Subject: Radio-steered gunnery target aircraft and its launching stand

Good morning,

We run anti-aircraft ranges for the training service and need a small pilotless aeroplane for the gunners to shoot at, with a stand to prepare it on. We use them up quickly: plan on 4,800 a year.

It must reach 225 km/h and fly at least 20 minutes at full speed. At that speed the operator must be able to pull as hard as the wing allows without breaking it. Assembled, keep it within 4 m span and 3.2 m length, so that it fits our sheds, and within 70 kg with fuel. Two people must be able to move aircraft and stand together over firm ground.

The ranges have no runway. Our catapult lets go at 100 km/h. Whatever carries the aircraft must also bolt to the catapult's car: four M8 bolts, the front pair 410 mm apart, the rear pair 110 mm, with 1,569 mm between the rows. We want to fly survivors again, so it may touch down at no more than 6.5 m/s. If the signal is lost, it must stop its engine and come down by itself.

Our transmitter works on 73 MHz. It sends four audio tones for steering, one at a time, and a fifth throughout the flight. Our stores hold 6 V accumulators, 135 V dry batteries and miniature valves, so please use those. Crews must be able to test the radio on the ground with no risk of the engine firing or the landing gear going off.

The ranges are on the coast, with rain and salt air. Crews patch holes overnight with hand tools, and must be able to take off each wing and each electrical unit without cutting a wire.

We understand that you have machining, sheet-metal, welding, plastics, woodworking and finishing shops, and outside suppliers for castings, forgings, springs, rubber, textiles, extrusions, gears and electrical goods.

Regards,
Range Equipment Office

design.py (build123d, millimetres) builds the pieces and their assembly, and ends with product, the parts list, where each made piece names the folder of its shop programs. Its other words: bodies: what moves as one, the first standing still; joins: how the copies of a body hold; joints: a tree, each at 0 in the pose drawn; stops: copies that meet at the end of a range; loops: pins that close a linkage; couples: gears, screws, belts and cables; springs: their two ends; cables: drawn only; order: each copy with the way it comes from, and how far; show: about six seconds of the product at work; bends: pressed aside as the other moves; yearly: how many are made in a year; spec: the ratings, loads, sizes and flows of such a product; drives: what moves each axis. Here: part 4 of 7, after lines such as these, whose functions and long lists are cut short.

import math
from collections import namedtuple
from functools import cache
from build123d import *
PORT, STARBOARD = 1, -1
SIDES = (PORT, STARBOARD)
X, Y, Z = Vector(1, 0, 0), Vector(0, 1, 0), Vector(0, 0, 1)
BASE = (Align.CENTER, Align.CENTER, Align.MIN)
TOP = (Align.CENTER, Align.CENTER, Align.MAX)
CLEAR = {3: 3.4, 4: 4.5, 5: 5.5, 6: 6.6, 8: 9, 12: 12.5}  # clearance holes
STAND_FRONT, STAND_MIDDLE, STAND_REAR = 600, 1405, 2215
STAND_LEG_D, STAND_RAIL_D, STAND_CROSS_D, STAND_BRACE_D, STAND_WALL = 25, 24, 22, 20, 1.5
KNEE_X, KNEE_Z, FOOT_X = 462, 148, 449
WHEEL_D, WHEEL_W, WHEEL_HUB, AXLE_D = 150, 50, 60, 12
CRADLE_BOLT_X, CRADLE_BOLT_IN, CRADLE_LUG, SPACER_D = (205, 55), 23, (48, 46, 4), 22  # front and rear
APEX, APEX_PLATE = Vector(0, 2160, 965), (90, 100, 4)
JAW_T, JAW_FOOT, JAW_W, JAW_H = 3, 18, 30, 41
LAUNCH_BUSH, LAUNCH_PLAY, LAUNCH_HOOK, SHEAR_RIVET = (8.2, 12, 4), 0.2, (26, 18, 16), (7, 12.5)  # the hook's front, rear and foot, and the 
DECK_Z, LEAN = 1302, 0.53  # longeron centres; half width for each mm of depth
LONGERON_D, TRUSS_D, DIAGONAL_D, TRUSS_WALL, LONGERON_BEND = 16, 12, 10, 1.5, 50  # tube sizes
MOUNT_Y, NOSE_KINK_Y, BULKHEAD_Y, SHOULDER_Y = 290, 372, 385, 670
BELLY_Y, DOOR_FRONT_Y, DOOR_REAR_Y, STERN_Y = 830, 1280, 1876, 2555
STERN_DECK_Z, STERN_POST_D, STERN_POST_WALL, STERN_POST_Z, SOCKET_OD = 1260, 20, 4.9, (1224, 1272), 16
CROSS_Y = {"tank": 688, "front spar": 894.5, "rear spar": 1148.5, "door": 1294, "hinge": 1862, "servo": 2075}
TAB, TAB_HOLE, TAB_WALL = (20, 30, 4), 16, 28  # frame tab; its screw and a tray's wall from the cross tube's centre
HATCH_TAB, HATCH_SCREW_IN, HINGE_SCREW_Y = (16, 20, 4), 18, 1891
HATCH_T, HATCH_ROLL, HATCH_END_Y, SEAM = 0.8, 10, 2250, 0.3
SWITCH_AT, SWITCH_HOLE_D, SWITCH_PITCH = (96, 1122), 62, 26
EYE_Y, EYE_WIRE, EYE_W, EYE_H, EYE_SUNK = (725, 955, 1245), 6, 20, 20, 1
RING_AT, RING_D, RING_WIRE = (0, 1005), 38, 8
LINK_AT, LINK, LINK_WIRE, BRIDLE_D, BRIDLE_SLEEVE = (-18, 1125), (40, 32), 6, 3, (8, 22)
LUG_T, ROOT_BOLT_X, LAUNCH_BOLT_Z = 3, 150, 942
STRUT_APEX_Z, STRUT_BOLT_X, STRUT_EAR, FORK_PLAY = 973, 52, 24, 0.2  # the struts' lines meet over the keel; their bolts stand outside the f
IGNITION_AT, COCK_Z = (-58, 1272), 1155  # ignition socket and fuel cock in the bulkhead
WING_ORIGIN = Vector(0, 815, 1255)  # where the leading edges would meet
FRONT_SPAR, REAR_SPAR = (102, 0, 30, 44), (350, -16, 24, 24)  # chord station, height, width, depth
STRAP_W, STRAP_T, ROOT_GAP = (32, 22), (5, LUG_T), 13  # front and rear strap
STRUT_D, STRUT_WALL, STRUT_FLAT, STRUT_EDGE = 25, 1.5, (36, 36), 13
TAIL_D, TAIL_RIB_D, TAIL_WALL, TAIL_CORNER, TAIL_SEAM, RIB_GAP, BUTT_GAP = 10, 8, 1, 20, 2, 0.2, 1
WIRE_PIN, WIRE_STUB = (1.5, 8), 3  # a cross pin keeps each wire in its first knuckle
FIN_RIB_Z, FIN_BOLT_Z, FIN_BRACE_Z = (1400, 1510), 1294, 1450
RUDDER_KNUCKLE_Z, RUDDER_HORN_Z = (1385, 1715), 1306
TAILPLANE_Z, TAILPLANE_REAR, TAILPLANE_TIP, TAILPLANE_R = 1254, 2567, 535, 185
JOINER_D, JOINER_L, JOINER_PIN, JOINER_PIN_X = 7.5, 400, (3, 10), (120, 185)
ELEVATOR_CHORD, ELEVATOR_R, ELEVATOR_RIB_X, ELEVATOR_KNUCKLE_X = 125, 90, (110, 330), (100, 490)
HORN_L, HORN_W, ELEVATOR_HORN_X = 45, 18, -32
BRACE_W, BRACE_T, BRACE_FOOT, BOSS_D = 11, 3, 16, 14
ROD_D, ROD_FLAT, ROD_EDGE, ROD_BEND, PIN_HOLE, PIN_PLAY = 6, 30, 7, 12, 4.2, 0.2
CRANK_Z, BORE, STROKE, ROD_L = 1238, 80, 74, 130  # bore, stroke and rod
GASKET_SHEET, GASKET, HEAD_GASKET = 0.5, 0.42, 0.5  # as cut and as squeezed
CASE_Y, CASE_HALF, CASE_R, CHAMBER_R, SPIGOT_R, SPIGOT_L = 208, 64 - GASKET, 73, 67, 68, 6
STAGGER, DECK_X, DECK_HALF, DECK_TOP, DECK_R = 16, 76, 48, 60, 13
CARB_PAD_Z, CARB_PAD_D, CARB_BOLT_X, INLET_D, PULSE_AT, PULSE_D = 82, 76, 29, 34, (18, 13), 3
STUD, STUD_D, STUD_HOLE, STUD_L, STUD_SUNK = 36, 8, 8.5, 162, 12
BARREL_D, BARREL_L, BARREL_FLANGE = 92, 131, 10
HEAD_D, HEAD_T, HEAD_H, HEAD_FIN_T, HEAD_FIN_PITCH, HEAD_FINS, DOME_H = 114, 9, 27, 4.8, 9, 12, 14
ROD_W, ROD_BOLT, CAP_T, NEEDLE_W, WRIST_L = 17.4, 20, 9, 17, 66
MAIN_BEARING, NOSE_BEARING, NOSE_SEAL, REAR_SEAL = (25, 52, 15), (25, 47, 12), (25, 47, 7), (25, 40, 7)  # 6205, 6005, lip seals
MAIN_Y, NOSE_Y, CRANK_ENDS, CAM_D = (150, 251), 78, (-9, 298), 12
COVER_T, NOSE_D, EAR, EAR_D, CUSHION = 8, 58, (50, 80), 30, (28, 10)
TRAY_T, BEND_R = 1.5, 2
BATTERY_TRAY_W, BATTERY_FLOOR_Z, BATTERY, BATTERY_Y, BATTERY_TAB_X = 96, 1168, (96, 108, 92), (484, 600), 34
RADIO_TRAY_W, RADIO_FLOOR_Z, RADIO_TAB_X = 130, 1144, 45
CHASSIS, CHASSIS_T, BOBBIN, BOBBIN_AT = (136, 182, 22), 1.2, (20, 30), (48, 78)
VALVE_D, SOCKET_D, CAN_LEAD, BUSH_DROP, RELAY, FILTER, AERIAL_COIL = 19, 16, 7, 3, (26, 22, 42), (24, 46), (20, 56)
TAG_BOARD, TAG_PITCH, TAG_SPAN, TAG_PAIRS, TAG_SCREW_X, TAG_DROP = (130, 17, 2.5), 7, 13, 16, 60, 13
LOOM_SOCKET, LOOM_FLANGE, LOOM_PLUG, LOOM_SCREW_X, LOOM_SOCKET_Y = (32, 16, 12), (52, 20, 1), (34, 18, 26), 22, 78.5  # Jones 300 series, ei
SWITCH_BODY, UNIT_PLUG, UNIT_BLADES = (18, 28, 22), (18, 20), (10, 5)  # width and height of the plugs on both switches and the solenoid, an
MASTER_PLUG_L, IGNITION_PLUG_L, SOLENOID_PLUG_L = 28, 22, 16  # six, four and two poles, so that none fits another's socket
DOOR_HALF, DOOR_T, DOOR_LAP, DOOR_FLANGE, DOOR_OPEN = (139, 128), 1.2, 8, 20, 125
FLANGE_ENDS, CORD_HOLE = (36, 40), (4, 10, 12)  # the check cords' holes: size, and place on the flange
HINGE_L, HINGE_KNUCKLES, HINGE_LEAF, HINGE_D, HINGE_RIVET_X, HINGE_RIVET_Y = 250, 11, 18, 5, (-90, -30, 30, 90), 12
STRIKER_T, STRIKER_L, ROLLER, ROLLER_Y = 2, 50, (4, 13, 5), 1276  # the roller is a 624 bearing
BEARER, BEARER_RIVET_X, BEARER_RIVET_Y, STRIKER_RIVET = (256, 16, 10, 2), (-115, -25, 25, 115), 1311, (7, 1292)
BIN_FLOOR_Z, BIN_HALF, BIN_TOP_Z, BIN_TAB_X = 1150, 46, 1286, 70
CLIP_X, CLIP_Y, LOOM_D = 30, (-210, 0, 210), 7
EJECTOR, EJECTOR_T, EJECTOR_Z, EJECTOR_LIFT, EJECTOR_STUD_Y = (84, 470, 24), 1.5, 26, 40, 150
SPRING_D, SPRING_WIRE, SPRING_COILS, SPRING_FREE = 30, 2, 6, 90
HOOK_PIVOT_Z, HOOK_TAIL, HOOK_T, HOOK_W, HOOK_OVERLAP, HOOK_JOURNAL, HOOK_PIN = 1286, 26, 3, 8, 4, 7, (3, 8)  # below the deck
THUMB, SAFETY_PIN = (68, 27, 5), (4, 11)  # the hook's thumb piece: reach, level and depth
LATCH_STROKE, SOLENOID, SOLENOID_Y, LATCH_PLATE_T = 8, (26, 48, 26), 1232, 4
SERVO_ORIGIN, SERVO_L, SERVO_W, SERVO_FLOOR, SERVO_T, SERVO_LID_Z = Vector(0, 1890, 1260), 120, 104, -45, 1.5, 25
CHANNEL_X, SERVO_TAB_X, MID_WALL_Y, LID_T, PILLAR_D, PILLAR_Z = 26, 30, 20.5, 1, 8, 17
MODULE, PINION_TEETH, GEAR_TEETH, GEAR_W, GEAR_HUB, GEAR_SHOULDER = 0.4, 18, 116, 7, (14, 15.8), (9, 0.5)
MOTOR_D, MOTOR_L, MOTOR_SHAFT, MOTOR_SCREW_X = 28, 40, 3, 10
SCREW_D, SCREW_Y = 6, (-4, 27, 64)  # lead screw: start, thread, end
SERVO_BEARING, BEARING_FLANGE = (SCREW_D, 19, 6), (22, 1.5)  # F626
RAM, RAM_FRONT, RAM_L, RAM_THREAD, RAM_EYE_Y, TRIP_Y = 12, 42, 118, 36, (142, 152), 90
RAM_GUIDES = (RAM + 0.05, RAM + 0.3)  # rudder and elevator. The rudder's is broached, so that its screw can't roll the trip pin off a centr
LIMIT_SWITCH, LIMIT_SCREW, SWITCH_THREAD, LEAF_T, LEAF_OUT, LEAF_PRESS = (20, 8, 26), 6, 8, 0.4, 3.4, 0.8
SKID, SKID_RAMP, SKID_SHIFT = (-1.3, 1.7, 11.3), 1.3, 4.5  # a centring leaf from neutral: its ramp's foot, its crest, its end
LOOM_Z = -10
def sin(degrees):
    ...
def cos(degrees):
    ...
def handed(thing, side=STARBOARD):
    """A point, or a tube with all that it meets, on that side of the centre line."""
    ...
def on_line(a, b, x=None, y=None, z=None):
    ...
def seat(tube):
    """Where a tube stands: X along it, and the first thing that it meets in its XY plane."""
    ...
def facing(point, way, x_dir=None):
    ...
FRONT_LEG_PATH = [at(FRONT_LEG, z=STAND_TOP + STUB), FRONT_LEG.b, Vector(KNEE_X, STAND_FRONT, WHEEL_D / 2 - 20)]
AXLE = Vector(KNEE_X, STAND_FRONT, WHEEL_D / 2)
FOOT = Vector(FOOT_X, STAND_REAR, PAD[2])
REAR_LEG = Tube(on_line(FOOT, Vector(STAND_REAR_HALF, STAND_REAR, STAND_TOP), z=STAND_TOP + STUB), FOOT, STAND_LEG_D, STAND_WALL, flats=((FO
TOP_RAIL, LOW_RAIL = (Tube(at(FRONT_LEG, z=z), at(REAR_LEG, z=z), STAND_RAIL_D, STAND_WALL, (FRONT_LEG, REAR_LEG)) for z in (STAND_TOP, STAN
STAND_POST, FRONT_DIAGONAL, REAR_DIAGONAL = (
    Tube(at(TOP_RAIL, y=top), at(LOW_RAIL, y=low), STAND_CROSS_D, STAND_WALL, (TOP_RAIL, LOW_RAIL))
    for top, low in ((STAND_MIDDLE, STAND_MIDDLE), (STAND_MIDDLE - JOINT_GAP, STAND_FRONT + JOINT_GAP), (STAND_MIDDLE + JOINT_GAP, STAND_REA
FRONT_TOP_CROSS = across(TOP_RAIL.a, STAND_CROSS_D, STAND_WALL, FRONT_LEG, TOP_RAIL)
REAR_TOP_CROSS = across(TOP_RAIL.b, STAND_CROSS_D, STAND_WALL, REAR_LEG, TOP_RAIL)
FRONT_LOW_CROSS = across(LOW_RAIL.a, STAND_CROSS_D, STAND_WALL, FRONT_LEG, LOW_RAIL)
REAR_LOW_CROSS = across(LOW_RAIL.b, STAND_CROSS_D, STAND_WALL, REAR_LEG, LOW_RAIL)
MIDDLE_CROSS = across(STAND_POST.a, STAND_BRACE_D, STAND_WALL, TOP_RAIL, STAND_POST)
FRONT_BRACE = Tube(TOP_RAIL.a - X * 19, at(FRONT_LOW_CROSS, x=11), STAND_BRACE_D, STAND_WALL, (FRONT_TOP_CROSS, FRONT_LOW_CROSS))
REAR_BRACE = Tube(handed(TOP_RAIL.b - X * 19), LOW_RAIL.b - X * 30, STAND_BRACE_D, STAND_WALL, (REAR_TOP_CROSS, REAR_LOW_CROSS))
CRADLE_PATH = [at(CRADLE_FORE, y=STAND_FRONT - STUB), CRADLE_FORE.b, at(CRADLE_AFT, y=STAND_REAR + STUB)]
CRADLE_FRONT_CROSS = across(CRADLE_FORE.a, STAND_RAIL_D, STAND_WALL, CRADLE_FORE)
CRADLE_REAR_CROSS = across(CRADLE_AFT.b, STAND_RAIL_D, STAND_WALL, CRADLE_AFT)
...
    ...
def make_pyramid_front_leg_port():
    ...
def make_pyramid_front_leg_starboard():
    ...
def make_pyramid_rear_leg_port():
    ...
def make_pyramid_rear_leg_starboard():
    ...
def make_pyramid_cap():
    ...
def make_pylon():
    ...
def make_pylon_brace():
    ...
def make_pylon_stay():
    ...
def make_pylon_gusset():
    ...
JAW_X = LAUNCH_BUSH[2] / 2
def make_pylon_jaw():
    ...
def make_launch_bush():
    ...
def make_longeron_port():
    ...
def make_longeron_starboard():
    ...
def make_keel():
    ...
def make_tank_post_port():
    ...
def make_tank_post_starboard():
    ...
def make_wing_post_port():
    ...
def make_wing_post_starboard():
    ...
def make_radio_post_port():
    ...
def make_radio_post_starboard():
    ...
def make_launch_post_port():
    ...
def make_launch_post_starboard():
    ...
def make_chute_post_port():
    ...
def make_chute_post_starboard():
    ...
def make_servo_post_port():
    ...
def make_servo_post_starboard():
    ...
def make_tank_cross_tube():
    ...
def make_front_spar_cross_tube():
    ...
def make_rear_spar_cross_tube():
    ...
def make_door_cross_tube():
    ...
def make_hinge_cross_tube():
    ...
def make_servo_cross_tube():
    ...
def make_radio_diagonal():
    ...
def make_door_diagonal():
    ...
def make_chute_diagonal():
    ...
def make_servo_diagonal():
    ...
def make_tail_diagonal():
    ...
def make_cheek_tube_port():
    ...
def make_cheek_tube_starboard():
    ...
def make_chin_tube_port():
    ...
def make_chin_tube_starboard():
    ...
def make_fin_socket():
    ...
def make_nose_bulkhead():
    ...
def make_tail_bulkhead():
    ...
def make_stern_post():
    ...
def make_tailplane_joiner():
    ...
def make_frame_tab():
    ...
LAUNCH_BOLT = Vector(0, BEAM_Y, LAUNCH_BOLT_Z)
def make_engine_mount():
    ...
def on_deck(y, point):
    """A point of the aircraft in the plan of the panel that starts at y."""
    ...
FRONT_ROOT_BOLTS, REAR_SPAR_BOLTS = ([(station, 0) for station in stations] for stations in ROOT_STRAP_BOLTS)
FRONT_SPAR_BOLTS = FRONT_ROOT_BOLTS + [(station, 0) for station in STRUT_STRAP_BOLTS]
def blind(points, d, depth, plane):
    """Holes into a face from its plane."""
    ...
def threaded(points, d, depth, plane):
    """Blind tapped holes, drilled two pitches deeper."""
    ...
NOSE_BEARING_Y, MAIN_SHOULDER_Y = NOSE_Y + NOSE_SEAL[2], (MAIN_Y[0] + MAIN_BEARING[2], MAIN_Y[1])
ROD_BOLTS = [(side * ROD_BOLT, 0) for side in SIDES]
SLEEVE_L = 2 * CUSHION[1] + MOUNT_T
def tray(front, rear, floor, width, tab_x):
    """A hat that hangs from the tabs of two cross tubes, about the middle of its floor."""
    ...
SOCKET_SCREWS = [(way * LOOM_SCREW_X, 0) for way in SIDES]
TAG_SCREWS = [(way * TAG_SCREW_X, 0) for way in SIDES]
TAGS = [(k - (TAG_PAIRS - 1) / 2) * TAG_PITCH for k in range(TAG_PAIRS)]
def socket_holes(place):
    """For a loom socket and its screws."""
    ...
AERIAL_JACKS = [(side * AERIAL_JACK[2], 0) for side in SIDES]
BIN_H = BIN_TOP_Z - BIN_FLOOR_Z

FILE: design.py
def make_parachute_bin():
    side = [(BIN_HALF + LEAN * BIN_H, BIN_H), (BIN_HALF, 0)]
    with BuildPart() as piece:
        add(tray(CROSS_Y["door"], CROSS_Y["hinge"], BIN_FLOOR_Z, 2 * side[0][0], BIN_TAB_X))
        with BuildSketch(Plane.XZ):
            Polygon((BIN_HALF - 4, -TRAY_T), (BIN_HALF - 4, 8), (side[0][0] - 8, BIN_H), (side[0][0] - 8, 200), (8 - side[0][0], 200), (8 - side[0][0], BIN_H), (4 - BIN_HALF, 8), (4 - BIN_HALF, -TRAY_T), align=None)
        extrude(amount=BIN_L, both=True, mode=Mode.INTERSECT)
        with BuildSketch(Plane.XZ):
            add(folded([*side, *((-x, z) for x, z in side[::-1])], TRAY_T))
        extrude(amount=BIN_L / 2 - 7, both=True)
        drill([(0, way * EJECTOR_STUD_Y) for way in SIDES], 8)  # wide, so that the studs' threads don't catch
        drill([(CLIP_X, y) for y in CLIP_Y], 3.1)
    return piece.part


CLIP_LOOP = Vector(-10, 0, -LOOM_D / 2 - 1.5)


@cache
def make_loom_clip():
    with BuildPart() as clip:
        with BuildSketch(Plane.XZ):
            with Locations((4.5, 0)):
                Rectangle(4.5 - CLIP_LOOP.X, 1, align=(Align.MAX, Align.MAX))
            with Locations((CLIP_LOOP.X, CLIP_LOOP.Z)):
                Circle(-CLIP_LOOP.Z - 0.1)
                Circle(LOOM_D / 2, mode=Mode.SUBTRACT)
        extrude(amount=5, both=True)
        drill([(0, 0)], 3.1)
    return clip.part


def make_ejector_plate():
    half = EJECTOR[0] / 2
    with BuildPart() as piece:
        with BuildSketch(Plane.XZ):
            add(folded([(half, EJECTOR_T - EJECTOR[2]), (half, EJECTOR_T), (-half, EJECTOR_T), (-half, EJECTOR_T - EJECTOR[2])], EJECTOR_T))
        extrude(amount=EJECTOR[1] / 2, both=True)
        drill([(0, way * EJECTOR_STUD_Y) for way in SIDES], 6)
    return piece.part


@cache
def make_ejector_spring():
    return ring(SPRING_D - 2 * SPRING_WIRE, SPRING_D, EJECTOR_Z)


PACK_Z = BIN_FLOOR_Z + EJECTOR_Z + EJECTOR_T


def make_parachute():
    high, low = DECK_TOP_Z - PACK_Z, BIN_HALF + 6
    with BuildPart() as pack:
        with BuildSketch(Plane.XZ) as section:
            Polygon((-low, 0), (low, 0), (low + 54, 104), (low + 54, high), (-low - 54, high), (-low - 54, 104), align=None)
            fillet(section.vertices(), 12)
        extrude(amount=BIN_L / 2 - 6, both=True)
        for y in (-150, 0, 150):
            with Locations((0, y, high)):
                Box(300, 25, 1.5, align=TOP, mode=Mode.SUBTRACT)  # the tapes of its bag
    return pack.part


DOOR_SIDE = [Vector(half, y - DOOR_REAR_Y) for half, y in zip(DOOR_HALF, (DOOR_FRONT_Y, DOOR_REAR_Y))]
DOOR_ENDS = (DOOR_EDGE_Y - DOOR_REAR_Y, -3)
CORD_AT = on_line(*DOOR_SIDE, y=DOOR_ENDS[0] + FLANGE_ENDS[0] + CORD_HOLE[1]) - Z * CORD_HOLE[2]


def make_parachute_door():
    """About the hinge line, its underside on z = 0. Open in flight it takes 420 N of wind, and its flanges 100 MPa."""
    front, rear = DOOR_ENDS
    inner = beside(DOOR_SIDE, BEND_R + DOOR_T)
    with BuildPart() as door:
        with BuildSketch():
            corners = [on_line(*inner, y=front), on_line(*inner, y=rear)]
            Polygon(*corners, *handed(corners[::-1]), align=None)
        extrude(amount=DOOR_T)
        for side in SIDES:
            start, end = (handed(on_line(*DOOR_SIDE, y=y), side) for y in (front + FLANGE_ENDS[0], rear - FLANGE_ENDS[1]))
            with BuildSketch(Plane(start, x_dir=(end - start).cross(Z) * side, z_dir=(start - end) * side)):
                add(folded([(0, -DOOR_FLANGE), (0, DOOR_T), (-10, DOOR_T)], DOOR_T))
            extrude(amount=(end - start).length, dir=end - start)
            drill([(0, 0)], CORD_HOLE[0], 2 * DOOR_T, Plane(handed(CORD_AT, side), z_dir=(end - start).cross(Z)))
        drill([*((x, -HINGE_RIVET_Y) for x in HINGE_RIVET_X), *BEARER_RIVETS, *STRIKER_RIVETS], 3.1)
    return door.part


BEARER_RIVETS = [(x, BEARER_RIVET_Y - DOOR_REAR_Y) for x in BEARER_RIVET_X]
STRIKER_RIVETS = [(STRIKER_RIVET[0], y - DOOR_REAR_Y) for y in (STRIKER_RIVET[1], BEARER_RIVET_Y)]
STRIKER_X = -ROLLER[2] / 2 - 0.8  # the face of its ear, a washer from the roller


def make_door_bearer():
    """Under the door, in its frame. It spreads the hook's pull to both flanges."""
    length, width, depth, t = BEARER
    front = BEARER_RIVET_Y - DOOR_REAR_Y - 6
    with BuildPart() as bearer:
        with BuildSketch(Plane.YZ):
            add(folded([(front + width, -depth), (front + width, 0), (front, 0)], t))
        extrude(amount=length / 2, both=True)
        drill([*BEARER_RIVETS, STRIKER_RIVETS[1]], 3.1)
    return bearer.part


def make_door_striker():
    """On the door, in its frame. Its ear carries the roller, and runs on beside the hook for the ground pin."""
    front, (y, z) = DOOR_EDGE_Y - DOOR_REAR_Y, (ROLLER_Y - DOOR_REAR_Y, ROLLER_AT.Z - DECK_TOP_Z)
    top, back = z + 6, STRIKER_X - STRIKER_T
    with BuildPart() as striker:
        with BuildSketch(Plane.XZ.offset(-front + 2)):
            add(folded([(back, top), (back, DOOR_T), (STRIKER_RIVET[0] + 7, DOOR_T)], STRIKER_T))
        extrude(amount=-STRIKER_L)
        with BuildSketch(Plane.YZ):
            Polygon((y + 6, top), (front - 2 + STRIKER_L, DOOR_T + 10), (front - 2 + STRIKER_L, top), align=None)
        extrude(amount=back, mode=Mode.SUBTRACT)
        with BuildSketch(Plane.YZ.offset(back)), Locations((y + 6, top)):
            RectangleRounded(ROLLER_Y - SAFETY_AT.Y + 12, 11, 5, align=(Align.MAX, Align.MAX))
        extrude(amount=STRIKER_T)
        drill([(y, z), (SAFETY_AT.Y - DOOR_REAR_Y, z)], PIN_HOLE, plane=Plane.YZ)
        drill(STRIKER_RIVETS, 3.1)
    return striker.part


def hinge_leaf(first_knuckle, level):
    """One leaf of a piano hinge about its pin, lying toward +Y with its underside so far below the pin."""
    pitch = HINGE_L / HINGE_KNUCKLES
    with BuildPart() as leaf:
        with Locations((0, 3, -level)):
            Box(HINGE_L, HINGE_LEAF - 3, 1, align=(Align.CENTER, Align.MIN, Align.MIN))
        with Locations(*((pitch * (k + 0.5) - HINGE_L / 2, 0, 0) for k in range(first_knuckle, HINGE_KNUCKLES, 2))):
            Cylinder(HINGE_D / 2, pitch - 0.4, rotation=(0, 90, 0))
            with Locations((0, 0.5, -level)):
                Box(pitch - 0.4, 3, level - 1, align=(Align.CENTER, Align.MIN, Align.MIN))
    return leaf.part


def make_door_hinge_leaf():
    with BuildPart() as leaf:
        add(hinge_leaf(0, HINGE_D / 2 + 1))
        drill([(0, 0)], 2.6, plane=Plane.YZ)
        drill([(x, HINGE_RIVET_Y) for x in HINGE_RIVET_X], 3.1)
    return leaf.part


HINGE_SEAT = deck_plane(DOOR_REAR_Y).to_local_coords(DOOR_HINGE)
DECK_FALL = math.degrees(math.asin(deck_plane(DOOR_REAR_Y).z_dir.Y))


def make_door_hinge_base():
    with BuildPart() as leaf:
        add(hinge_leaf(1, HINGE_SEAT.Z - LONGERON_D / 2 - HATCH_T))
        Cylinder(1.25, HINGE_L - 1, rotation=(0, 90, 0))
        with Locations(Rot(DECK_FALL - DOOR_OPEN, 0, 0) * Pos(0, -1, -HINGE_D / 2)):
            Box(20, 11, 4, align=(Align.CENTER, Align.MAX, Align.MIN))  # the door's last stop; in flight the shock cords catch it short of this
        drill([(x, HINGE_RIVET_Y - HINGE_SEAT.Y) for x in HINGE_RIVET_X], 3.1)
        drill([(x, y - HINGE_SEAT.Y) for side in SIDES for x, y in [on_deck(DOOR_REAR_Y, hatch_tab(HINGE_SCREW_Y, side).position)]], CLEAR[4])
    return leaf.part


PLUNGER_D, PLUNGER_GUIDE, HOOK_PLAY = 8, 18, 0.2
SOLENOID_HOLES = [(side * 7, -SOLENOID[1] / 2 - 7) for side in SIDES]
LATCH_PLATE_HOLES = [(SOLENOID_Y + y, LATCH_PIN.Z + x) for x, y in SOLENOID_HOLES]


def make_latch_plate():
    """It hangs between two cross tubes. It is drawn as seen from the port side."""
    front, rear, low = CROSS_Y["rear spar"], CROSS_Y["door"], LATCH_PIN.Z - SOLENOID[0] / 2 - 1
    with BuildPart() as piece:
        with BuildSketch():
            Polygon((front - 4, DECK_Z - 3), (front - 4, DECK_Z - 16), (SOLENOID_Y - 40, low), (SOLENOID_Y + 28, low), (rear + 4, DECK_Z - 16), (rear + 4, DECK_Z - 3), align=None)
            for tube in (CROSSES["rear spar"], CROSSES["door"]):
                with Locations((tube.a.Y, tube.a.Z)):
                    Circle(tube.d / 2 + 0.1, mode=Mode.SUBTRACT)
        extrude(amount=LATCH_PLATE_T)
        drill([(HOOK_PIVOT.Y, HOOK_PIVOT.Z)], CLEAR[4])
        drill(LATCH_PLATE_HOLES, 4)
    return piece.part


def make_latch_solenoid():
    with BuildPart() as solenoid:
        Box(*SOLENOID, align=BASE)
        with Locations((0, -SOLENOID[1] / 2, 0)):
            Box(SOLENOID[0], 13, 1.5, align=(Align.CENTER, Align.MAX, Align.MIN))
        blind([(0, SOLENOID[2] / 2)], PLUNGER_D + 0.2, PLUNGER_GUIDE, Plane((0, SOLENOID[1] / 2, 0), x_dir=-X, z_dir=Y))
        blind([(0, SOLENOID[2] / 2)], PLUNGER_D + 3.2, LATCH_STROKE + 2, Plane((0, SOLENOID[1] / 2 - PLUNGER_GUIDE, 0), x_dir=-X, z_dir=Y))
        drill(SOLENOID_HOLES, CLEAR[4])
        with Locations((0, 0, SOLENOID[2])):
            Box(UNIT_BLADES[0], SOLENOID_PLUG_L - 8, UNIT_BLADES[1], align=TOP, mode=Mode.SUBTRACT)  # its plug's socket
    return solenoid.part


def make_latch_plunger():
    """From the pin in its fork, toward the solenoid."""
    collar = LATCH_PIN.Y - SOLENOID_Y - SOLENOID[1] / 2 + PLUNGER_GUIDE + LATCH_STROKE
    with BuildPart() as plunger:
        add(turned((0, -4), (PLUNGER_D, -4), (PLUNGER_D, collar), (PLUNGER_D + 3, collar), (PLUNGER_D + 3, collar + 2), (0, collar + 2)))
        Box(HOOK_T + 1, 2 * PLUNGER_D, 18, mode=Mode.SUBTRACT)
        drill([(0, 0)], HOOK_PIN[0], plane=Plane.YZ)
    return plunger.part


def make_latch_hook():
    """About its pivot, x aft and y up. Its face is an arc about the pivot, on which the door's roller runs. A thumb on its back opens it."""
    face, throat, (reach, level, depth) = ROLLER_AT.Z - HOOK_PIVOT.Z + ROLLER[1] / 2, HOOK_THROAT, THUMB
    pin, back = Vector(-LATCH_STROKE / 2, -HOOK_TAIL), -throat - HOOK_W
    thumb = [(back - 6, face + 8), (-reach * 2 / 3, level + depth + 2), (-reach, level + depth), (-reach, level), (back, level)]
    with BuildPart() as hook:
        with BuildSketch():
            with BuildLine():
                FilletPolyline((0, -6), (4, 6), (-throat, 18), (-throat, face - 2), (HOOK_OVERLAP, face - 2), (HOOK_OVERLAP, face + 6), *thumb, (back, 10),
                               radius=[0, 0, 4, 0, 0, 3, 8, 15, 2, 2, 3, 8], close=True)
            make_face()
            with BuildSketch(mode=Mode.SUBTRACT):
                Circle(face)
                with Locations((-throat, face - 3)):
                    Rectangle(face, face, align=(Align.MIN, Align.MIN), mode=Mode.INTERSECT)
            Circle(HOOK_W)
            SlotCenterPoint(pin / 2, pin, 11)
            SlotCenterPoint(pin, pin * 1.04, HOOK_PIN[0] + HOOK_PLAY, mode=Mode.SUBTRACT)
            Circle((HOOK_JOURNAL + HOOK_PLAY) / 2, mode=Mode.SUBTRACT)
        extrude(amount=HOOK_T / 2, both=True)
        drill([(SAFETY_AT.Y - HOOK_PIVOT.Y, SAFETY_AT.Z - HOOK_PIVOT.Z)], PIN_HOLE)
    return hook.part


def make_safety_pin():
    """From its shoulder. It is drawn before launch, once the solenoid holds the hook."""
    d, length = SAFETY_PIN
    with BuildPart() as pin:
        add(shank(d, length))
        Cylinder(d, 12, align=BASE)
        with Locations(Pos(0, 0, 17) * Rot(90, 0, 0)):
            Torus(8, 0.8)  # pull ring
    return pin.part


PIVOT_L = LATCH_PLATE_X + HOOK_T / 2 + HOOK_PLAY
PIVOT_PROFILE = [(HOOK_JOURNAL, PIVOT_L), (HOOK_JOURNAL, PIVOT_L - HOOK_T - 2 * HOOK_PLAY), (11, PIVOT_L - HOOK_T - 2 * HOOK_PLAY), (11, 0)]


def make_latch_pivot():
    return turned((PIN_HOLE, 0), (PIN_HOLE, PIVOT_L), *PIVOT_PROFILE)


def make_bridle_ring():
    with BuildPart() as piece:
        Torus(RING_D / 2, RING_WIRE / 2)
    return piece.part


def make_riser_link():
    with BuildPart() as link:
        with BuildSketch(mode=Mode.PRIVATE) as loop:
            RectangleRounded(*LINK[::-1], LINK_WIRE)
        with BuildSketch(Plane(loop.wire() @ 0, z_dir=loop.wire() % 0)):
            Circle(LINK_WIRE / 2)
        sweep(path=loop.wire())
    return link.part


@cache
def make_bridle_sleeve():
    d, half = BRIDLE_SLEEVE[0], BRIDLE_SLEEVE[1] / 2
    return turned((BRIDLE_D, -half), (d - 2, -half), (d, 2 - half), (d, half - 2), (d - 2, half), (BRIDLE_D, half))


# ---------------------------------------------------------------- servo

CHANNELS = [(side * CHANNEL_X, 0) for side in SIDES]
PILLARS = [(0, way * PILLAR_Z) for way in SIDES]
LID_SCREWS = [(side * 12, 33) for side in SIDES]
TRIP_PIN = (3, 30)
STROKE_LEAD = (0.5, 0)  # the slanted rudder rod moves its ram further forward than aft
SWITCH_REACH = TRIP_PIN[0] / 2 + LEAF_OUT - LEAF_PRESS + LIMIT_SWITCH[1] / 2  # from the trip pin where it presses
# Switches: x, y and turn. Four end the strokes; two tell on which side of neutral the rudder's ram is, and trip 0.5 from it.
LIMITS = [(x, TRIP_Y - lead + way * (RAM_TRAVEL + SWITCH_REACH), 90 + 90 * way) for (x, _), lead in zip(CHANNELS, STROKE_LEAD) for way in SIDES]
CENTRING = [(CHANNEL_X + way * SWITCH_REACH, TRIP_Y + way * SKID_SHIFT, 90 * way) for way in SIDES]
LIMIT_SCREWS = [(Pos(x, y) * Rot(0, 0, turn) * Pos(way * LIMIT_SCREW, 0)).position for x, y, turn in LIMITS + CENTRING for way in SIDES]
SERVO_SOCKET = facing((0, SERVO_L, LOOM_Z), Y, Z)


def make_servo_case():
    front, rear = (CROSS_Y[name] - SERVO_ORIGIN.Y for name in ("hinge", "servo"))
    top, back, floor = TAB_Z - SERVO_ORIGIN.Z, SERVO_TAB_Z - SERVO_ORIGIN.Z, SERVO_FLOOR - SERVO_T
    with BuildPart() as case:
        with BuildSketch(Plane.YZ):
            add(folded([(front + 7.5, top), (0, top), (0, floor), (SERVO_L, floor), (SERVO_L, back), (rear - 7.5, back)], SERVO_T))
        extrude(amount=SERVO_W / 2, both=True)
        with Locations(*((side * (SERVO_W / 2 + 10), SERVO_L + 6, back) for side in SIDES)):
            Box(SERVO_W, 100, 10, align=(Align.CENTER, Align.MIN, Align.CENTER), mode=Mode.SUBTRACT)  # a tongue passes between the rams
        drill([*((side * SERVO_TAB_X, front + TAB_HOLE) for side in SIDES), (0, rear - TAB_HOLE)], CLEAR[4])
        drill(LIMIT_SCREWS, CLEAR[3])
        drill(CHANNELS, SERVO_BEARING[1], 5, Plane.XZ)
        drill(PILLARS, CLEAR[4], 5, Plane.XZ)
        with BuildSketch(Plane.XZ.offset(-SERVO_L)):
            for centre, guide in zip(CHANNELS, RAM_GUIDES):
                with Locations(centre):
                    Rectangle(guide, guide)
        extrude(amount=5, both=True, mode=Mode.SUBTRACT)
        socket_holes(SERVO_SOCKET)
    return case.part


MOTOR_SCREWS = [(x + way * MOTOR_SCREW_X, MOTOR_Z) for x, _ in CHANNELS for way in SIDES]
MOTOR_Y = MID_WALL_Y + SERVO_T


def make_motor_wall():
    with BuildPart() as wall:
        with BuildSketch(Plane.YZ):
            add(folded([(40, SERVO_LID_Z), (MID_WALL_Y, SERVO_LID_Z), (MID_WALL_Y, SERVO_FLOOR + 1), (34, SERVO_FLOOR + 1)], SERVO_T))
        extrude(amount=SERVO_W / 2 - 4, both=True)
        drill(CHANNELS, SERVO_BEARING[1], plane=Plane.XZ)
        drill([(x, MOTOR_Z) for x, _ in CHANNELS], 10.1, plane=Plane.XZ)
        drill(MOTOR_SCREWS, CLEAR[3], plane=Plane.XZ)
        drill(PILLARS, CLEAR[4], plane=Plane.XZ)
        drill(LID_SCREWS, 4.2, 5, Plane.XY.offset(SERVO_LID_Z))
    return wall.part


PILLAR_L = MID_WALL_Y - SERVO_T


@cache
def make_servo_pillar():
    """Two of them set the gears' end play and carry the screws' thrust."""
    return ring(4, PILLAR_D, PILLAR_L)


def make_servo_lid():
    half, t = SERVO_W / 2 + LID_T + 0.2, LID_T
    with BuildPart() as lid:
        with BuildSketch(Plane.XZ.offset(-SERVO_T - 0.3)):
            add(folded([(half, SERVO_FLOOR), (half, SERVO_LID_Z + t), (-half, SERVO_LID_Z + t), (-half, SERVO_FLOOR)], t))
        extrude(amount=2 * (SERVO_T + 0.3) - SERVO_L)
        drill(LID_SCREWS, CLEAR[3])
    return lid.part


@cache
def make_servo_motor():
    """From its front face, its shaft toward +Z."""
    with BuildPart() as motor:
        add(turned((MOTOR_SHAFT + 0.06, 2), (10, 2), (10, 0), (MOTOR_D, 0), (MOTOR_D, 2 - MOTOR_L), (MOTOR_D - 4, -MOTOR_L), (0, -MOTOR_L), (0, 2 - MOTOR_L), (MOTOR_SHAFT + 0.06, 2 - MOTOR_L)))
        add(Pos(0, 0, -32) * ring(0, 16.4, 26), mode=Mode.SUBTRACT)
        blind([(way * MOTOR_SCREW_X, 0) for way in SIDES], 3, 6, Plane.XY)
    return motor.part


@cache
def make_motor_armature():
    return turned((0, 2.2 - MOTOR_L), (MOTOR_SHAFT, 2.2 - MOTOR_L), (MOTOR_SHAFT, -31.8), (16, -31.8), (16, -6.2), (MOTOR_SHAFT, -6.2), (MOTOR_SHAFT, 12), (0, 12))


BACKLASH = 0.05


def teeth(count):
    """An involute wheel with a tooth on +X."""
    pitch = MODULE * count / 2
    base, tip, root = pitch * cos(20), pitch + MODULE, pitch - 1.25 * MODULE
    involute = lambda r: math.tan(math.acos(base / r)) - math.acos(base / r)
    half = lambda r: math.degrees((math.pi * MODULE / 2 - BACKLASH) / (2 * pitch) + involute(pitch) - involute(max(r, base)))
    spot = lambda r, turn: (r * cos(turn), r * sin(turn))
    low = max(root, base)
    tooth = [Edge.make_three_point_arc(*(spot(r, way * half(r)) for r in (low, (low + tip) / 2, tip))) for way in SIDES]
    tooth += [Edge.make_line(*(spot(r, way * half(r)) for r in (root, base))) for way in SIDES if root < base]
    tooth += [Edge.make_line(spot(tip, -half(tip)), spot(tip, half(tip))), Edge.make_line(spot(root, half(root)), spot(root, 360 / count - half(root)))]
    return Face(Wire([edge.rotate(Axis.Z, 360 * k / count) for k in range(count) for edge in tooth]))


GEAR_PIN_Z, GEAR_PIN = 11.5, (2, 14)


@cache
def make_servo_pinion():
    with BuildPart() as pinion:
        extrude(teeth(PINION_TEETH), amount=GEAR_W + 1, dir=Z)
        drill([(0, 0)], MOTOR_SHAFT - 0.02)
    return pinion.part


@cache
def make_servo_gear():
    """Its two shoulders take the screw's thrust to the bearings' inner rings."""
    (hub, length), (shoulder, proud) = GEAR_HUB, GEAR_SHOULDER
    with BuildPart() as gear:
        extrude(Pos(0, 0, proud) * teeth(GEAR_TEETH), amount=GEAR_W, dir=Z)
        add(turned((0, 0), (shoulder, 0), (shoulder, proud), (hub, proud), (hub, length - proud), (shoulder, length - proud), (shoulder, length), (0, length)))
        drill([(0, 0)], SCREW_D)
        drill([(0, GEAR_PIN_Z)], GEAR_PIN[0], plane=Plane.YZ)
    return gear.part


GEAR_Y = MID_WALL_Y - BEARING_FLANGE[1] - 0.1  # the gear's rear shoulder


@cache
def make_lead_screw():
    """Along Z as it lies along the servo."""
    start, _, end = SCREW_Y
    with BuildPart() as screw:
        add(turned((0, start), (SCREW_D - 1, start), (SCREW_D, start + 0.5), (SCREW_D, end - 0.6), (SCREW_D - 1.2, end), (0, end)))
        drill([(0, GEAR_Y - GEAR_PIN_Z)], GEAR_PIN[0], plane=Plane.YZ)
    return screw.part


def flanged_rings():
    """A flanged ball bearing, its flange on z = 0."""
    inner, outer = (Pos(0, 0, BEARING_FLANGE[1] - SERVO_BEARING[2]) * part for part in bearing_rings(SERVO_BEARING))
    with BuildPart() as flanged:
        add(outer)
        add(ring(SERVO_BEARING[1] - 1, *BEARING_FLANGE))
    with BuildPart() as plain:
        add(inner)
    return plain.part, flanged.part


@cache
def make_servo_ram():
    """Along Y as it lies in the servo at neutral."""
    with BuildPart() as ram:
        with Locations((0, RAM_FRONT, 0)):
            Box(RAM, RAM_L, RAM, align=(Align.CENTER, Align.MIN, Align.CENTER))
        threaded([(0, 0)], SCREW_D, RAM_THREAD, Plane.XZ.offset(-RAM_FRONT))
        drill([(0, TRIP_Y)], TRIP_PIN[0])
        drill([(0, RAM_EYE_Y[0])], PIN_HOLE)
        drill([(RAM_EYE_Y[1], 0)], PIN_HOLE, plane=Plane.YZ)
    return ram.part


LEAF_Y = LIMIT_SWITCH[1] / 2 + LEAF_OUT


@cache
def make_switch_leaf():
    """It stands off the switch's +Y face."""
    face, top = LIMIT_SWITCH[1] / 2, LIMIT_SWITCH[2]
    line = [(face, 2), (face, 6), (LEAF_Y - LEAF_T, top - 7), (LEAF_Y - LEAF_T, top - 1)]
    with BuildPart() as leaf:
        with BuildSketch(Plane.YZ):
            Polygon(*((y + LEAF_T, z) for y, z in line), *line[::-1], align=None)
        extrude(amount=2, both=True)
    return leaf.part


@cache
def make_centring_leaf():
    """The trip pin rides up its skid as it leaves neutral, and holds it down for the whole of that half of the stroke."""
    crest = [(x - SKID_SHIFT, LEAF_Y - back) for x, back in zip(SKID, (SKID_RAMP, 0, 0))]
    with BuildPart() as leaf:
        add(make_switch_leaf())
        with BuildSketch(Plane.XY.offset(LIMIT_SWITCH[2] - 7)):
            Polygon(*((x, y - LEAF_T) for x, y in crest), *crest[::-1], align=None)
        extrude(amount=6)
    return leaf.part


@cache
def switch_block():
    with BuildPart() as block:
        Box(*LIMIT_SWITCH, align=BASE)
        drill([(way * LIMIT_SCREW, 0) for way in SIDES], 3, SWITCH_THREAD)
    return block.part


# ---------------------------------------------------------------- where the copies stand

def pair(tube):
    return [seat(handed(tube, side)) for side in SIDES]


def behind(places, grip):
    """Where the nuts of these bolts stand."""
    return [place * Pos(0, 0, -grip) * Rot(180, 0, 0) for place in places]


def spots(frame, points, z=0, way=1):
    return [frame * Pos(*tuple(point)[:2], z) * Rot(90 - 90 * way, 0, 0) for point in points]


def upright(y, x=0, z=0):
    """A plate's frame as seen from the front: it lies forward of the station y."""
    return facing((x, y, z), -Y, X)


HALF_TURN = {PORT: Location(), STARBOARD: Rot(0, 0, 180)}
WHEEL_X = KNEE_X - STAND_LEG_D / 2 - 6.5 - WHEEL_HUB / 2
AXLE_BOLTS = [facing(handed(AXLE + X * (WHEEL_X - WHEEL_HUB / 2 - 0.5 - KNEE_X), side), X * -side) for side in SIDES]
CRADLE_FEET = [Pos(side * x, y + way * CRADLE_BOLT_IN, SPACER_FOOT) * HALF_TURN[way] for x, y, way in zip(CRADLE_BOLT_X, (STAND_FRONT, STAND_REAR), SIDES) for side in SIDES]
CRADLE_BOLTS = [foot * Pos(0, 0, SPACER_L + CRADLE_LUG[2]) for foot in CRADLE_FEET]


def mouths(*ends):
    """A frame in each of these tube ends, on both sides: (the end, a point further along the tube)."""
    return [facing(handed(end, side), handed(end - along, side)) for side in SIDES for end, along in ends]


LARGE_PLUGS = mouths(FRONT_LEG_PATH[:2], REAR_LEG[:2]) + mouths(CRADLE_PATH[:2], CRADLE_PATH[:0:-1], SADDLE[:2], SADDLE[1::-1])
SMALL_PLUGS = mouths(RUNNER[:2], RUNNER[1::-1])
LAUNCH_BOLTS, JAW_GRIP = [facing(LAUNCH_BOLT + X * (JAW_X + JAW_T), X)], 2 * (JAW_X + JAW_T)
SPARS = ((FRONT_SPAR, FRONT_STRAP_Y), (REAR_SPAR, REAR_STRAP_Y))
WING_LUGS = [[upright(point.Y, point.X, point.Z) for side in SIDES for point in [on_wing(side, ROOT_STATION, y, size[1])]] for size, y in SPARS]
ROOT_BOLTS = [place * Pos(0, 0, t) for lugs, t in zip(WING_LUGS, STRAP_T) for place in lugs]
ROOT_NUTS = [place for lugs, t in zip(WING_LUGS, STRAP_T) for place in behind(lugs, t)]
FRONT_BOLTS, REAR_BOLTS = ({side: [wing(side) * upright(y, side * station, size[1]) for station, _ in holes] for side in SIDES} for (size, y), holes in zip(SPARS, (FRONT_SPAR_BOLTS, REAR_SPAR_BOLTS)))
SPAR_WASHERS = [place for side in SIDES for bolts, (size, _), t in zip((FRONT_BOLTS, REAR_BOLTS), SPARS, STRAP_T) for place in behind(bolts[side], t + size[2])]
BAYS = [wing(side) * Pos(side * station, 0, 0) for side in SIDES for station in BAY_STATIONS]
STRAP_SEATS = [[wing(side) * Pos(0, y + t / 2, size[1]) * HALF_TURN[side] * Rot(90, 0, 0) for side in SIDES] for (size, y), t in zip(SPARS, STRAP_T)]
BRIDGE = upright(WING_ORIGIN.Y + FRONT_STRAP_Y)
STRUT_ENDS = [(STRUTS[side].a, LUG_T + FORK_PLAY, LUG_T) for side in SIDES] + [(STRUTS[side].b, STRAP_T[0], 0) for side in SIDES]  # and what lies before and behind them
STRUT_BOLTS = [facing(end - Y * (STRUT_WALL + before), -Y) for end, before, _ in STRUT_ENDS]
STRUT_NUTS = [facing(end + Y * (STRUT_WALL + after), Y) for end, _, after in STRUT_ENDS]

HORNS = [facing((HORN_L, RUDDER_SPAR_Y, RUDDER_HORN_Z), Z, Y), ELEVATOR * facing((ELEVATOR_HORN_X, HINGE_GAP, HORN_L), X, -Y)]
BOSSES = [frame * Pos(point - Z * TAIL_D / 2) for frame, point in (*((tailplane(side), BRACE_BOLT) for side in SIDES), (UPRIGHT, FIN_BRACE_BOLT))]
TAIL_BOLTS = [Pos(handed(BRACE_BOLT, side) + Z * (TAILPLANE_Z + TAIL_SKIN + BRACE_T)) for side in SIDES]
FIN_BOLTS = [facing(FIN_BOLT.a - Y * SOCKET_OD / 2, -Y, X), facing((TAIL_SKIN + BRACE_T, BRACE_Y, FIN_BRACE_Z), X)]
FIN_NUTS = behind(FIN_BOLTS[:1], SOCKET_OD) + behind(FIN_BOLTS[1:], 2 * (TAIL_SKIN + BRACE_T))
ELEVATOR_KNUCKLES = [(side * x, side * way) for side in SIDES for x, way in zip(ELEVATOR_KNUCKLE_X, (1, -1))]
KNUCKLES = [*(facing(RUDDER_HINGE + Z * (z + step * way), Z, spar) for step, spar in ((0, -Y), (KNUCKLE_STEP, Y)) for z, way in zip(RUDDER_KNUCKLE_Z, (1, -1))),
            *(facing(ELEVATOR_HINGE + X * (x + step * way), X, spar) for step, spar in ((0, -Y), (KNUCKLE_STEP, Plane(ELEVATOR).y_dir)) for x, way in ELEVATOR_KNUCKLES)]
HINGE_WIRES = [facing(RUDDER_HINGE + Z * HINGE_RUNS["rudder"][0], Z, -Y), facing(ELEVATOR_HINGE + X * HINGE_RUNS["elevator"][0], X, -Y)]
WIRE_PINS = [wire * facing((0, -WIRE_PIN[1] / 2, -depth), Y) for wire, depth in zip(HINGE_WIRES, WIRE_PIN_AT.values())]
TAILPLANE_PINS = [facing(handed(pin, side) + Z * TAILPLANE_Z - way * JOINER_PIN[1] / 2, way) for side in SIDES for pin in JOINER_PINS for way in [Y if pin.Y > TAILPLANE_FRONT else -Y]]
PIN_REACH = ROD_FLAT_T / 2 + PIN_PLAY
RAM_PINS = [Pos(RUDDER_EYES[0] + Z * PIN_REACH), facing(ELEVATOR_ROD.a - X * PIN_REACH, -X)]
HORN_PINS = [Pos(RUDDER_EYES[1] + Z * (PIN_REACH + LUG_T)), facing(ELEVATOR_ROD.b - X * PIN_REACH, -X)]

CRANKPINS = [facing((side * THROW_R, CYLINDER_Y[side], CRANK_Z), Y, X * side) for side in SIDES]
PISTONS = [on_cylinder(side, THROW_R + ROD_L) for side in SIDES]
BARRELS = [on_cylinder(side, DECK_X + GASKET) for side in SIDES]
HEADS = [barrel * Pos(0, 0, BARREL_L + HEAD_GASKET) for barrel in BARRELS]
CAP_SCREWS = [pin * facing((1 - CAP_T, y, 0), -X) for pin in CRANKPINS for y, _ in ROD_BOLTS]
HEAD_STUDS = [place for side in SIDES for place in spots(on_cylinder(side, DECK_X), STUDS, STUD_L - STUD_SUNK)]
HEAD_WASHERS = [place for head in HEADS for place in spots(head, STUDS, HEAD_T - 1)]
BACK = on_crank(CASE_REAR + COVER_T, Y)  # the rear cover's outer face
CASE_SCREWS = spots(on_crank(CASE_FRONT), CASE_BOLTS, COVER_T) + spots(BACK, CASE_BOLTS)

CARB_PAD = Pos(0, CASE_Y, CRANK_Z + CARB_PAD_Z)
MOUNT_BOLTS = spots(BACK, EARS, -COVER_T, -1)
MOUNT_GRIP = COVER_T + SLEEVE_L
BEARINGS = [on_crank(y, Y) for y in MAIN_Y]
NOSE_BEARING_AT = on_crank(NOSE_BEARING_Y, Y)

TAB_PLACES = [Pos(x, y + way * TAB_HOLE, z) * HALF_TURN[way] for x, y, way, z in TABS]
TRAY_SCREWS = [place * Pos(0, 0, TRAY_T) for place in TAB_PLACES]
HATCH_TABS = [hatch_tab(y, side) for y in HATCH_STATIONS for side in SIDES]
HATCH_SCREWS = [hatch_tab(y, side) * Pos(0, 0, HATCH_T + (y == HINGE_SCREW_Y)) for y in HATCH_STATIONS for side in SIDES]  # one pair holds the hinge too
COCK = upright(BULKHEAD_Y, 0, COCK_Z)
IGNITION_SOCKET = upright(BULKHEAD_Y, *IGNITION_AT)
TOGGLES = [Pos(SWITCH_AT[0] + way * SWITCH_PITCH / 2, SWITCH_AT[1], TAB_Z) for way in SIDES]
SWITCH_PLUGS = behind(TOGGLES, TAB[2] + SWITCH_BODY[2])
CLIPS = [Pos(CLIP_X, BIN_Y + y, BIN_FLOOR_Z - TRAY_T) for y in CLIP_Y]
BATTERIES = [Pos(0, y, BATTERY_FLOOR_Z) for y in BATTERY_Y]
RADIO_TRAY = Pos(0, RADIO_Y, RADIO_FLOOR_Z)
CANS = [*RELAYS, *FILTERS, AERIAL_AT]
RADIO_SCREWS = spots(RADIO, CANS, -CHASSIS_T, -1) + spots(RADIO, BOBBINS) + spots(RADIO_TRAY, BOBBINS, -TRAY_T, -1)
SOCKETS = [*spots(RADIO, LOOM_SOCKETS), SERVO * SERVO_SOCKET]  # the receiver's rear and front one, and the servo's
PLUGS = [socket * Pos(0, 0, LOOM_FLANGE[2]) for socket in SOCKETS]
AERIAL_PLUGS = spots(RADIO * Pos(*AERIAL_AT), AERIAL_JACKS, AERIAL_COIL[1])
TAG_BOARDS = [RADIO * facing((side * (CHASSIS[0] / 2 - CHASSIS_T - TAG_BOARD[2]), 0, -TAG_DROP), X * -side, Y) for side in SIDES]
# Screws and their grip: of the receiver's sockets, the tag boards and the servo's socket
SCREWED_ON = [*((spots(plug, SOCKET_SCREWS), LOOM_FLANGE[2] + CHASSIS_T) for plug in PLUGS[:2]),
              *((behind(spots(board, TAG_SCREWS), grip), grip) for board in TAG_BOARDS for grip in [TAG_BOARD[2] + CHASSIS_T]), (spots(PLUGS[2], SOCKET_SCREWS), LOOM_FLANGE[2] + SERVO_T)]
CHASSIS_SCREWS, CHASSIS_NUTS = [place for screws, _ in SCREWED_ON for place in screws], [place for screws, grip in SCREWED_ON for place in behind(screws, grip)]
TAG_PLACES = [place for board in TAG_BOARDS for place in spots(board, [(x, 0) for x in TAGS])]
# The detector's choke and the amplifier's parts lie on the board by the valves, those of the five relay stages on the other
CHOKE_TAGS, CAPACITOR_TAGS = [TAG_PAIRS - 1], [*range(0, TAG_PAIRS, 2), *range(TAG_PAIRS + 1, 2 * TAG_PAIRS, 3)]
RESISTOR_TAGS = [k for k in range(len(TAG_PLACES)) if k not in CHOKE_TAGS + CAPACITOR_TAGS]
SMALL_PARTS = {"Resistor": RESISTOR_TAGS, "Capacitor": CAPACITOR_TAGS, "Choke": CHOKE_TAGS}
STUD_TOPS = [facing(foot + Z * (EJECTOR_Z + EJECTOR_T), -Z) for foot in EJECTOR_STUDS]
DOOR = Pos(0, DOOR_REAR_Y, DECK_TOP_Z)
SERVO_DECK = deck_plane(DOOR_REAR_Y).location
SOLENOID_AT = facing((LATCH_PLATE_X, SOLENOID_Y, LATCH_PIN.Z), -X, Z)
SOLENOID_PLUG = SOLENOID_AT * Pos(0, 0, SOLENOID[2])
PIVOT_SEAT, ROLLER_SEAT = facing(HOOK_PIVOT + X * LATCH_PLATE_X, -X), facing(ROLLER_AT + X * STRIKER_X, X)
RAMS = [SERVO * Pos(side * CHANNEL_X, RAM_SHIFT[side], 0) for side in SIDES]


def channels(y, way, z=0):
    """A frame in each of the servo's two channels, its z along Y."""
    return [SERVO * facing((x, y, z), Y * way, X) for x, _ in CHANNELS]


MOTOR_SCREW_PLACES = spots(SERVO * upright(MID_WALL_Y), MOTOR_SCREWS)
LIMIT_SEATS, CENTRING_SEATS = ([SERVO * Pos(x, y, SERVO_FLOOR) * Rot(0, 0, turn) for x, y, turn in switches] for switches in (LIMITS, CENTRING))
SERVO_BEARINGS = channels(SERVO_T, 1) + channels(MID_WALL_Y, -1)
FLOOR_SCREWS = spots(SERVO, LIMIT_SCREWS, SERVO_FLOOR - SERVO_T, -1)
PILLAR_SCREWS = spots(SERVO * upright(MOTOR_Y), PILLARS, 0, -1) + spots(SERVO * upright(0), PILLARS)
SERVO_SCREWS = MOTOR_SCREW_PLACES + spots(SERVO, LID_SCREWS, SERVO_LID_Z + LID_T)

ON_DECK = DECK_TOP_Z + BRIDLE_SLEEVE[0] / 2
RING, RISER_LINK = Vector(*RING_AT, DECK_TOP_Z + RING_WIRE / 2), Vector(*LINK_AT, DECK_TOP_Z + LINK_WIRE / 2)


def bridle_runs(side):
    """The two wires of one side, from their eyes to the ring. Both lie slack on the deck, the rear one held to the middle eye by a breaking thread."""
    front, middle, rear = ((eye(y, side) * Pos(0, 0, EYE_H - EYE_WIRE)).position for y in EYE_Y)
    lie = lambda x, y: Vector(side * x, y, ON_DECK)
    runs = [front, lie(160, 738), lie(70, 845), lie(30, 930)], [rear, lie(172, 1228), lie(163, 1100), lie(170, middle.Y + 20), lie(148, middle.Y), lie(80, 982)]
    return [[*run, RING + (run[-1] - RING).normalized() * (RING_D + RING_WIRE) / 2] for run in runs]


BRIDLE = [run for side in SIDES for run in bridle_runs(side)]
BRIDLE_SLEEVES = [facing(a + way * BRIDLE_SLEEVE[1], way) for run in BRIDLE for a, b in (run[1:3], run[-2:]) for way in [(b - a).normalized()]]


if __name__ == "__main__":
    main_inner, main_outer = bearing_rings(MAIN_BEARING)
    nose_inner, nose_outer = bearing_rings(NOSE_BEARING)
    roller_inner, roller_outer = bearing_rings(ROLLER)
    servo_inner, servo_outer = flanged_rings()
    assembly = Compound(children=[
        *[Pos(handed(FRONT_LEG_PATH[0], side)) * HALF_TURN[side] * make_stand_front_leg() for side in SIDES],  # Stand front leg
        *[Pos(handed(AXLE, side)) * make_leg_core() for side in SIDES],  # Leg core
        *[place * make_stand_rear_leg() for place in pair(REAR_LEG)],  # Stand rear leg
        *[Pos(handed(FOOT, side)) * make_stand_foot() for side in SIDES],  # Stand foot
        seat(TOP_RAIL) * make_stand_top_rail_port(),  # Stand top rail port-1
        seat(handed(TOP_RAIL)) * make_stand_top_rail_starboard(),  # Stand top rail starboard-1
        seat(LOW_RAIL) * make_stand_low_rail_port(),  # Stand low rail port-1
        seat(handed(LOW_RAIL)) * make_stand_low_rail_starboard(),  # Stand low rail starboard-1
        seat(STAND_POST) * make_stand_post_port(),  # Stand post port-1
        seat(handed(STAND_POST)) * make_stand_post_starboard(),  # Stand post starboard-1
        seat(FRONT_DIAGONAL) * make_stand_front_diagonal_port(),  # Stand front diagonal port-1
        seat(handed(FRONT_DIAGONAL)) * make_stand_front_diagonal_starboard(),  # Stand front diagonal starboard-1
        seat(REAR_DIAGONAL) * make_stand_rear_diagonal_port(),  # Stand rear diagonal port-1
        seat(handed(REAR_DIAGONAL)) * make_stand_rear_diagonal_starboard(),  # Stand rear diagonal starboard-1
        seat(FRONT_TOP_CROSS) * make_stand_front_top_cross(),  # Stand front top cross-1
        seat(REAR_TOP_CROSS) * make_stand_rear_top_cross(),  # Stand rear top cross-1
        seat(FRONT_LOW_CROSS) * make_stand_front_low_cross(),  # Stand front low cross-1
        seat(REAR_LOW_CROSS) * make_stand_rear_low_cross(),  # Stand rear low cross-1
        seat(MIDDLE_CROSS) * make_stand_middle_cross(),  # Stand middle cross-1
        *[place * make_stand_front_brace() for place in pair(FRONT_BRACE)],  # Stand front brace
        seat(REAR_BRACE) * make_stand_rear_brace(),  # Stand rear brace-1
        *[facing((side * WHEEL_X, AXLE.Y, AXLE.Z), X) * make_wheel() for side in SIDES],  # Wheel
        *[place * hex_bolt(12, 110) for place in AXLE_BOLTS],  # Axle bolt
        *[place * nut(12, 6) for place in behind(AXLE_BOLTS, WHEEL_HUB + 1)],  # Axle thin nut
        *[place * nut(12, lock=True) for place in behind(AXLE_BOLTS, WHEEL_HUB + 7 + STAND_LEG_D)],  # Axle nut

        *[Pos(handed(CRADLE_PATH[0], side)) * Rot(0, 90 - 90 * side, 0) * make_cradle_rail() for side in SIDES],  # Cradle rail
        seat(CRADLE_FRONT_CROSS) * make_cradle_front_cross(),  # Cradle front cross-1
        seat(CRADLE_REAR_CROSS) * make_cradle_rear_cross(),  # Cradle rear cross-1
        seat(STAY_CROSS) * make_cradle_stay_cross(),  # Cradle stay cross-1
        seat(PYRAMID_CROSS) * make_cradle_pyramid_cross(),  # Cradle pyramid cross-1
        seat(BEAM) * make_cradle_beam(),  # Cradle beam-1
        seat(SPINE) * make_cradle_spine(),  # Cradle spine-1
        *[place * make_cradle_lug() for place in CRADLE_FEET + CRADLE_BOLTS],  # Cradle lug
        *[place * make_cradle_spacer() for place in CRADLE_FEET],  # Cradle spacer
        *[place * make_cradle_runner() for place in pair(RUNNER)],  # Cradle runner
        *[place * make_cradle_saddle() for place in pair(SADDLE)],  # Cradle saddle
        *[place * make_cradle_leg() for place in pair(CRADLE_LEG)],  # Cradle leg
        *[place * make_cradle_stay() for place in pair(CRADLE_STAY)],  # Cradle stay
        seat(VEES[PORT]) * make_cradle_vee_port(),  # Cradle vee port-1
        seat(VEES[STARBOARD]) * make_cradle_vee_starboard(),  # Cradle vee starboard-1
        seat(PYRAMID_FRONT) * make_pyramid_front_leg_port(),  # Pyramid front leg port-1
        seat(handed(PYRAMID_FRONT)) * make_pyramid_front_leg_starboard(),  # Pyramid front leg starboard-1
        seat(PYRAMID_REAR) * make_pyramid_rear_leg_port(),  # Pyramid rear leg port-1
        seat(handed(PYRAMID_REAR)) * make_pyramid_rear_leg_starboard(),  # Pyramid rear leg starboard-1
        Pos(APEX + Z * APEX_PLATE[2]) * make_pyramid_cap(),  # Pyramid cap-1
        seat(PYLON) * make_pylon(),  # Pylon-1
        *[place * make_pylon_brace() for place in pair(PYLON_SIDE)],  # Pylon brace
        seat(PYLON_STAY) * make_pylon_stay(),  # Pylon stay-1
        *[Pos(BEAM_TOP) * HALF_TURN[side] * Rot(90, 0, 0) * make_pylon_gusset() for side in SIDES],  # Pylon gusset
        *[Pos(PYLON.b) * HALF_TURN[side] * make_pylon_jaw() for side in SIDES],  # Pylon jaw
        *[place * tube_plug(STAND_LEG_D) for place in LARGE_PLUGS],  # Large tube plug
        *[place * tube_plug(STAND_CROSS_D) for place in SMALL_PLUGS],  # Small tube plug
        *[place * hex_bolt(8, 25) for place in CRADLE_BOLTS],  # Cradle bolt
        *[place * nut(8, lock=True) for place in behind(CRADLE_FEET, CRADLE_LUG[2])],  # Cradle nut
        facing(LAUNCH_BOLT - X * JAW_X, X) * make_launch_bush(),  # Launch bush-1
        *[place * hex_bolt(8, 25) for place in LAUNCH_BOLTS],  # Launch bolt
        *[place * nut(8, lock=True) for place in behind(LAUNCH_BOLTS, JAW_GRIP)],  # Launch nut
        facing(LAUNCH_BOLT + Vector(JAW_GRIP / 2, *SHEAR_RIVET), X) * rivet(JAW_GRIP),  # Shear rivet-1

        Pos(KEEL_PATH[0]) * make_keel(),  # Keel-1
        Pos(LONGERON[0]) * make_longeron_port(),  # Longeron port-1
        Pos(handed(LONGERON[0])) * make_longeron_starboard(),  # Longeron starboard-1
        seat(POSTS["tank"]) * make_tank_post_port(),  # Tank post port-1
        seat(twin(POSTS["tank"])) * make_tank_post_starboard(),  # Tank post starboard-1
        seat(POSTS["wing"]) * make_wing_post_port(),  # Wing post port-1
        seat(twin(POSTS["wing"])) * make_wing_post_starboard(),  # Wing post starboard-1
        seat(POSTS["radio"]) * make_radio_post_port(),  # Radio post port-1
        seat(twin(POSTS["radio"])) * make_radio_post_starboard(),  # Radio post starboard-1
        seat(POSTS["launch"]) * make_launch_post_port(),  # Launch post port-1
        seat(twin(POSTS["launch"])) * make_launch_post_starboard(),  # Launch post starboard-1
        seat(POSTS["chute"]) * make_chute_post_port(),  # Chute post port-1
        seat(twin(POSTS["chute"])) * make_chute_post_starboard(),  # Chute post starboard-1
        seat(POSTS["servo"]) * make_servo_post_port(),  # Servo post port-1
        seat(twin(POSTS["servo"])) * make_servo_post_starboard(),  # Servo post starboard-1
        seat(CROSSES["tank"]) * make_tank_cross_tube(),  # Tank cross tube-1
        seat(CROSSES["front spar"]) * make_front_spar_cross_tube(),  # Front spar cross tube-1
        seat(CROSSES["rear spar"]) * make_rear_spar_cross_tube(),  # Rear spar cross tube-1
        seat(CROSSES["door"]) * make_door_cross_tube(),  # Door cross tube-1
        seat(CROSSES["hinge"]) * make_hinge_cross_tube(),  # Hinge cross tube-1
        seat(CROSSES["servo"]) * make_servo_cross_tube(),  # Servo cross tube-1
        *[place * make_radio_diagonal() for place in pair(DIAGONALS["radio"])],  # Radio diagonal
        *[place * make_door_diagonal() for place in pair(DIAGONALS["door"])],  # Door diagonal
        *[place * make_chute_diagonal() for place in pair(DIAGONALS["chute"])],  # Chute diagonal
        *[place * make_servo_diagonal() for place in pair(DIAGONALS["servo"])],  # Servo diagonal
        *[place * make_tail_diagonal() for place in pair(DIAGONALS["tail"])],  # Tail diagonal
        seat(CHEEK_TUBE) * make_cheek_tube_port(),  # Cheek tube port-1
        seat(handed(CHEEK_TUBE)) * make_cheek_tube_starboard(),  # Cheek tube starboard-1
        seat(CHIN_TUBE) * make_chin_tube_port(),  # Chin tube port-1
        seat(handed(CHIN_TUBE)) * make_chin_tube_starboard(),  # Chin tube starboard-1
        upright(BULKHEAD_Y) * make_nose_bulkhead(),  # Nose bulkhead-1
        upright(TAIL_BULKHEAD_Y) * make_tail_bulkhead(),  # Tail bulkhead-1
        Pos(0, MOUNT_Y, CRANK_Z) * make_engine_mount(),  # Engine mount-1
        Pos(STERN_POST.a) * make_stern_post(),  # Stern post-1
        seat(FIN_SOCKET) * make_fin_socket(),  # Fin socket-1
        *[facing((-JOINER_L / 2, y, TAILPLANE_Z), X, Y) * make_tailplane_joiner() for y in (TAILPLANE_FRONT, TAILPLANE_REAR)],  # Tailplane joiner
        *[place * make_frame_tab() for place in TAB_PLACES],  # Frame tab
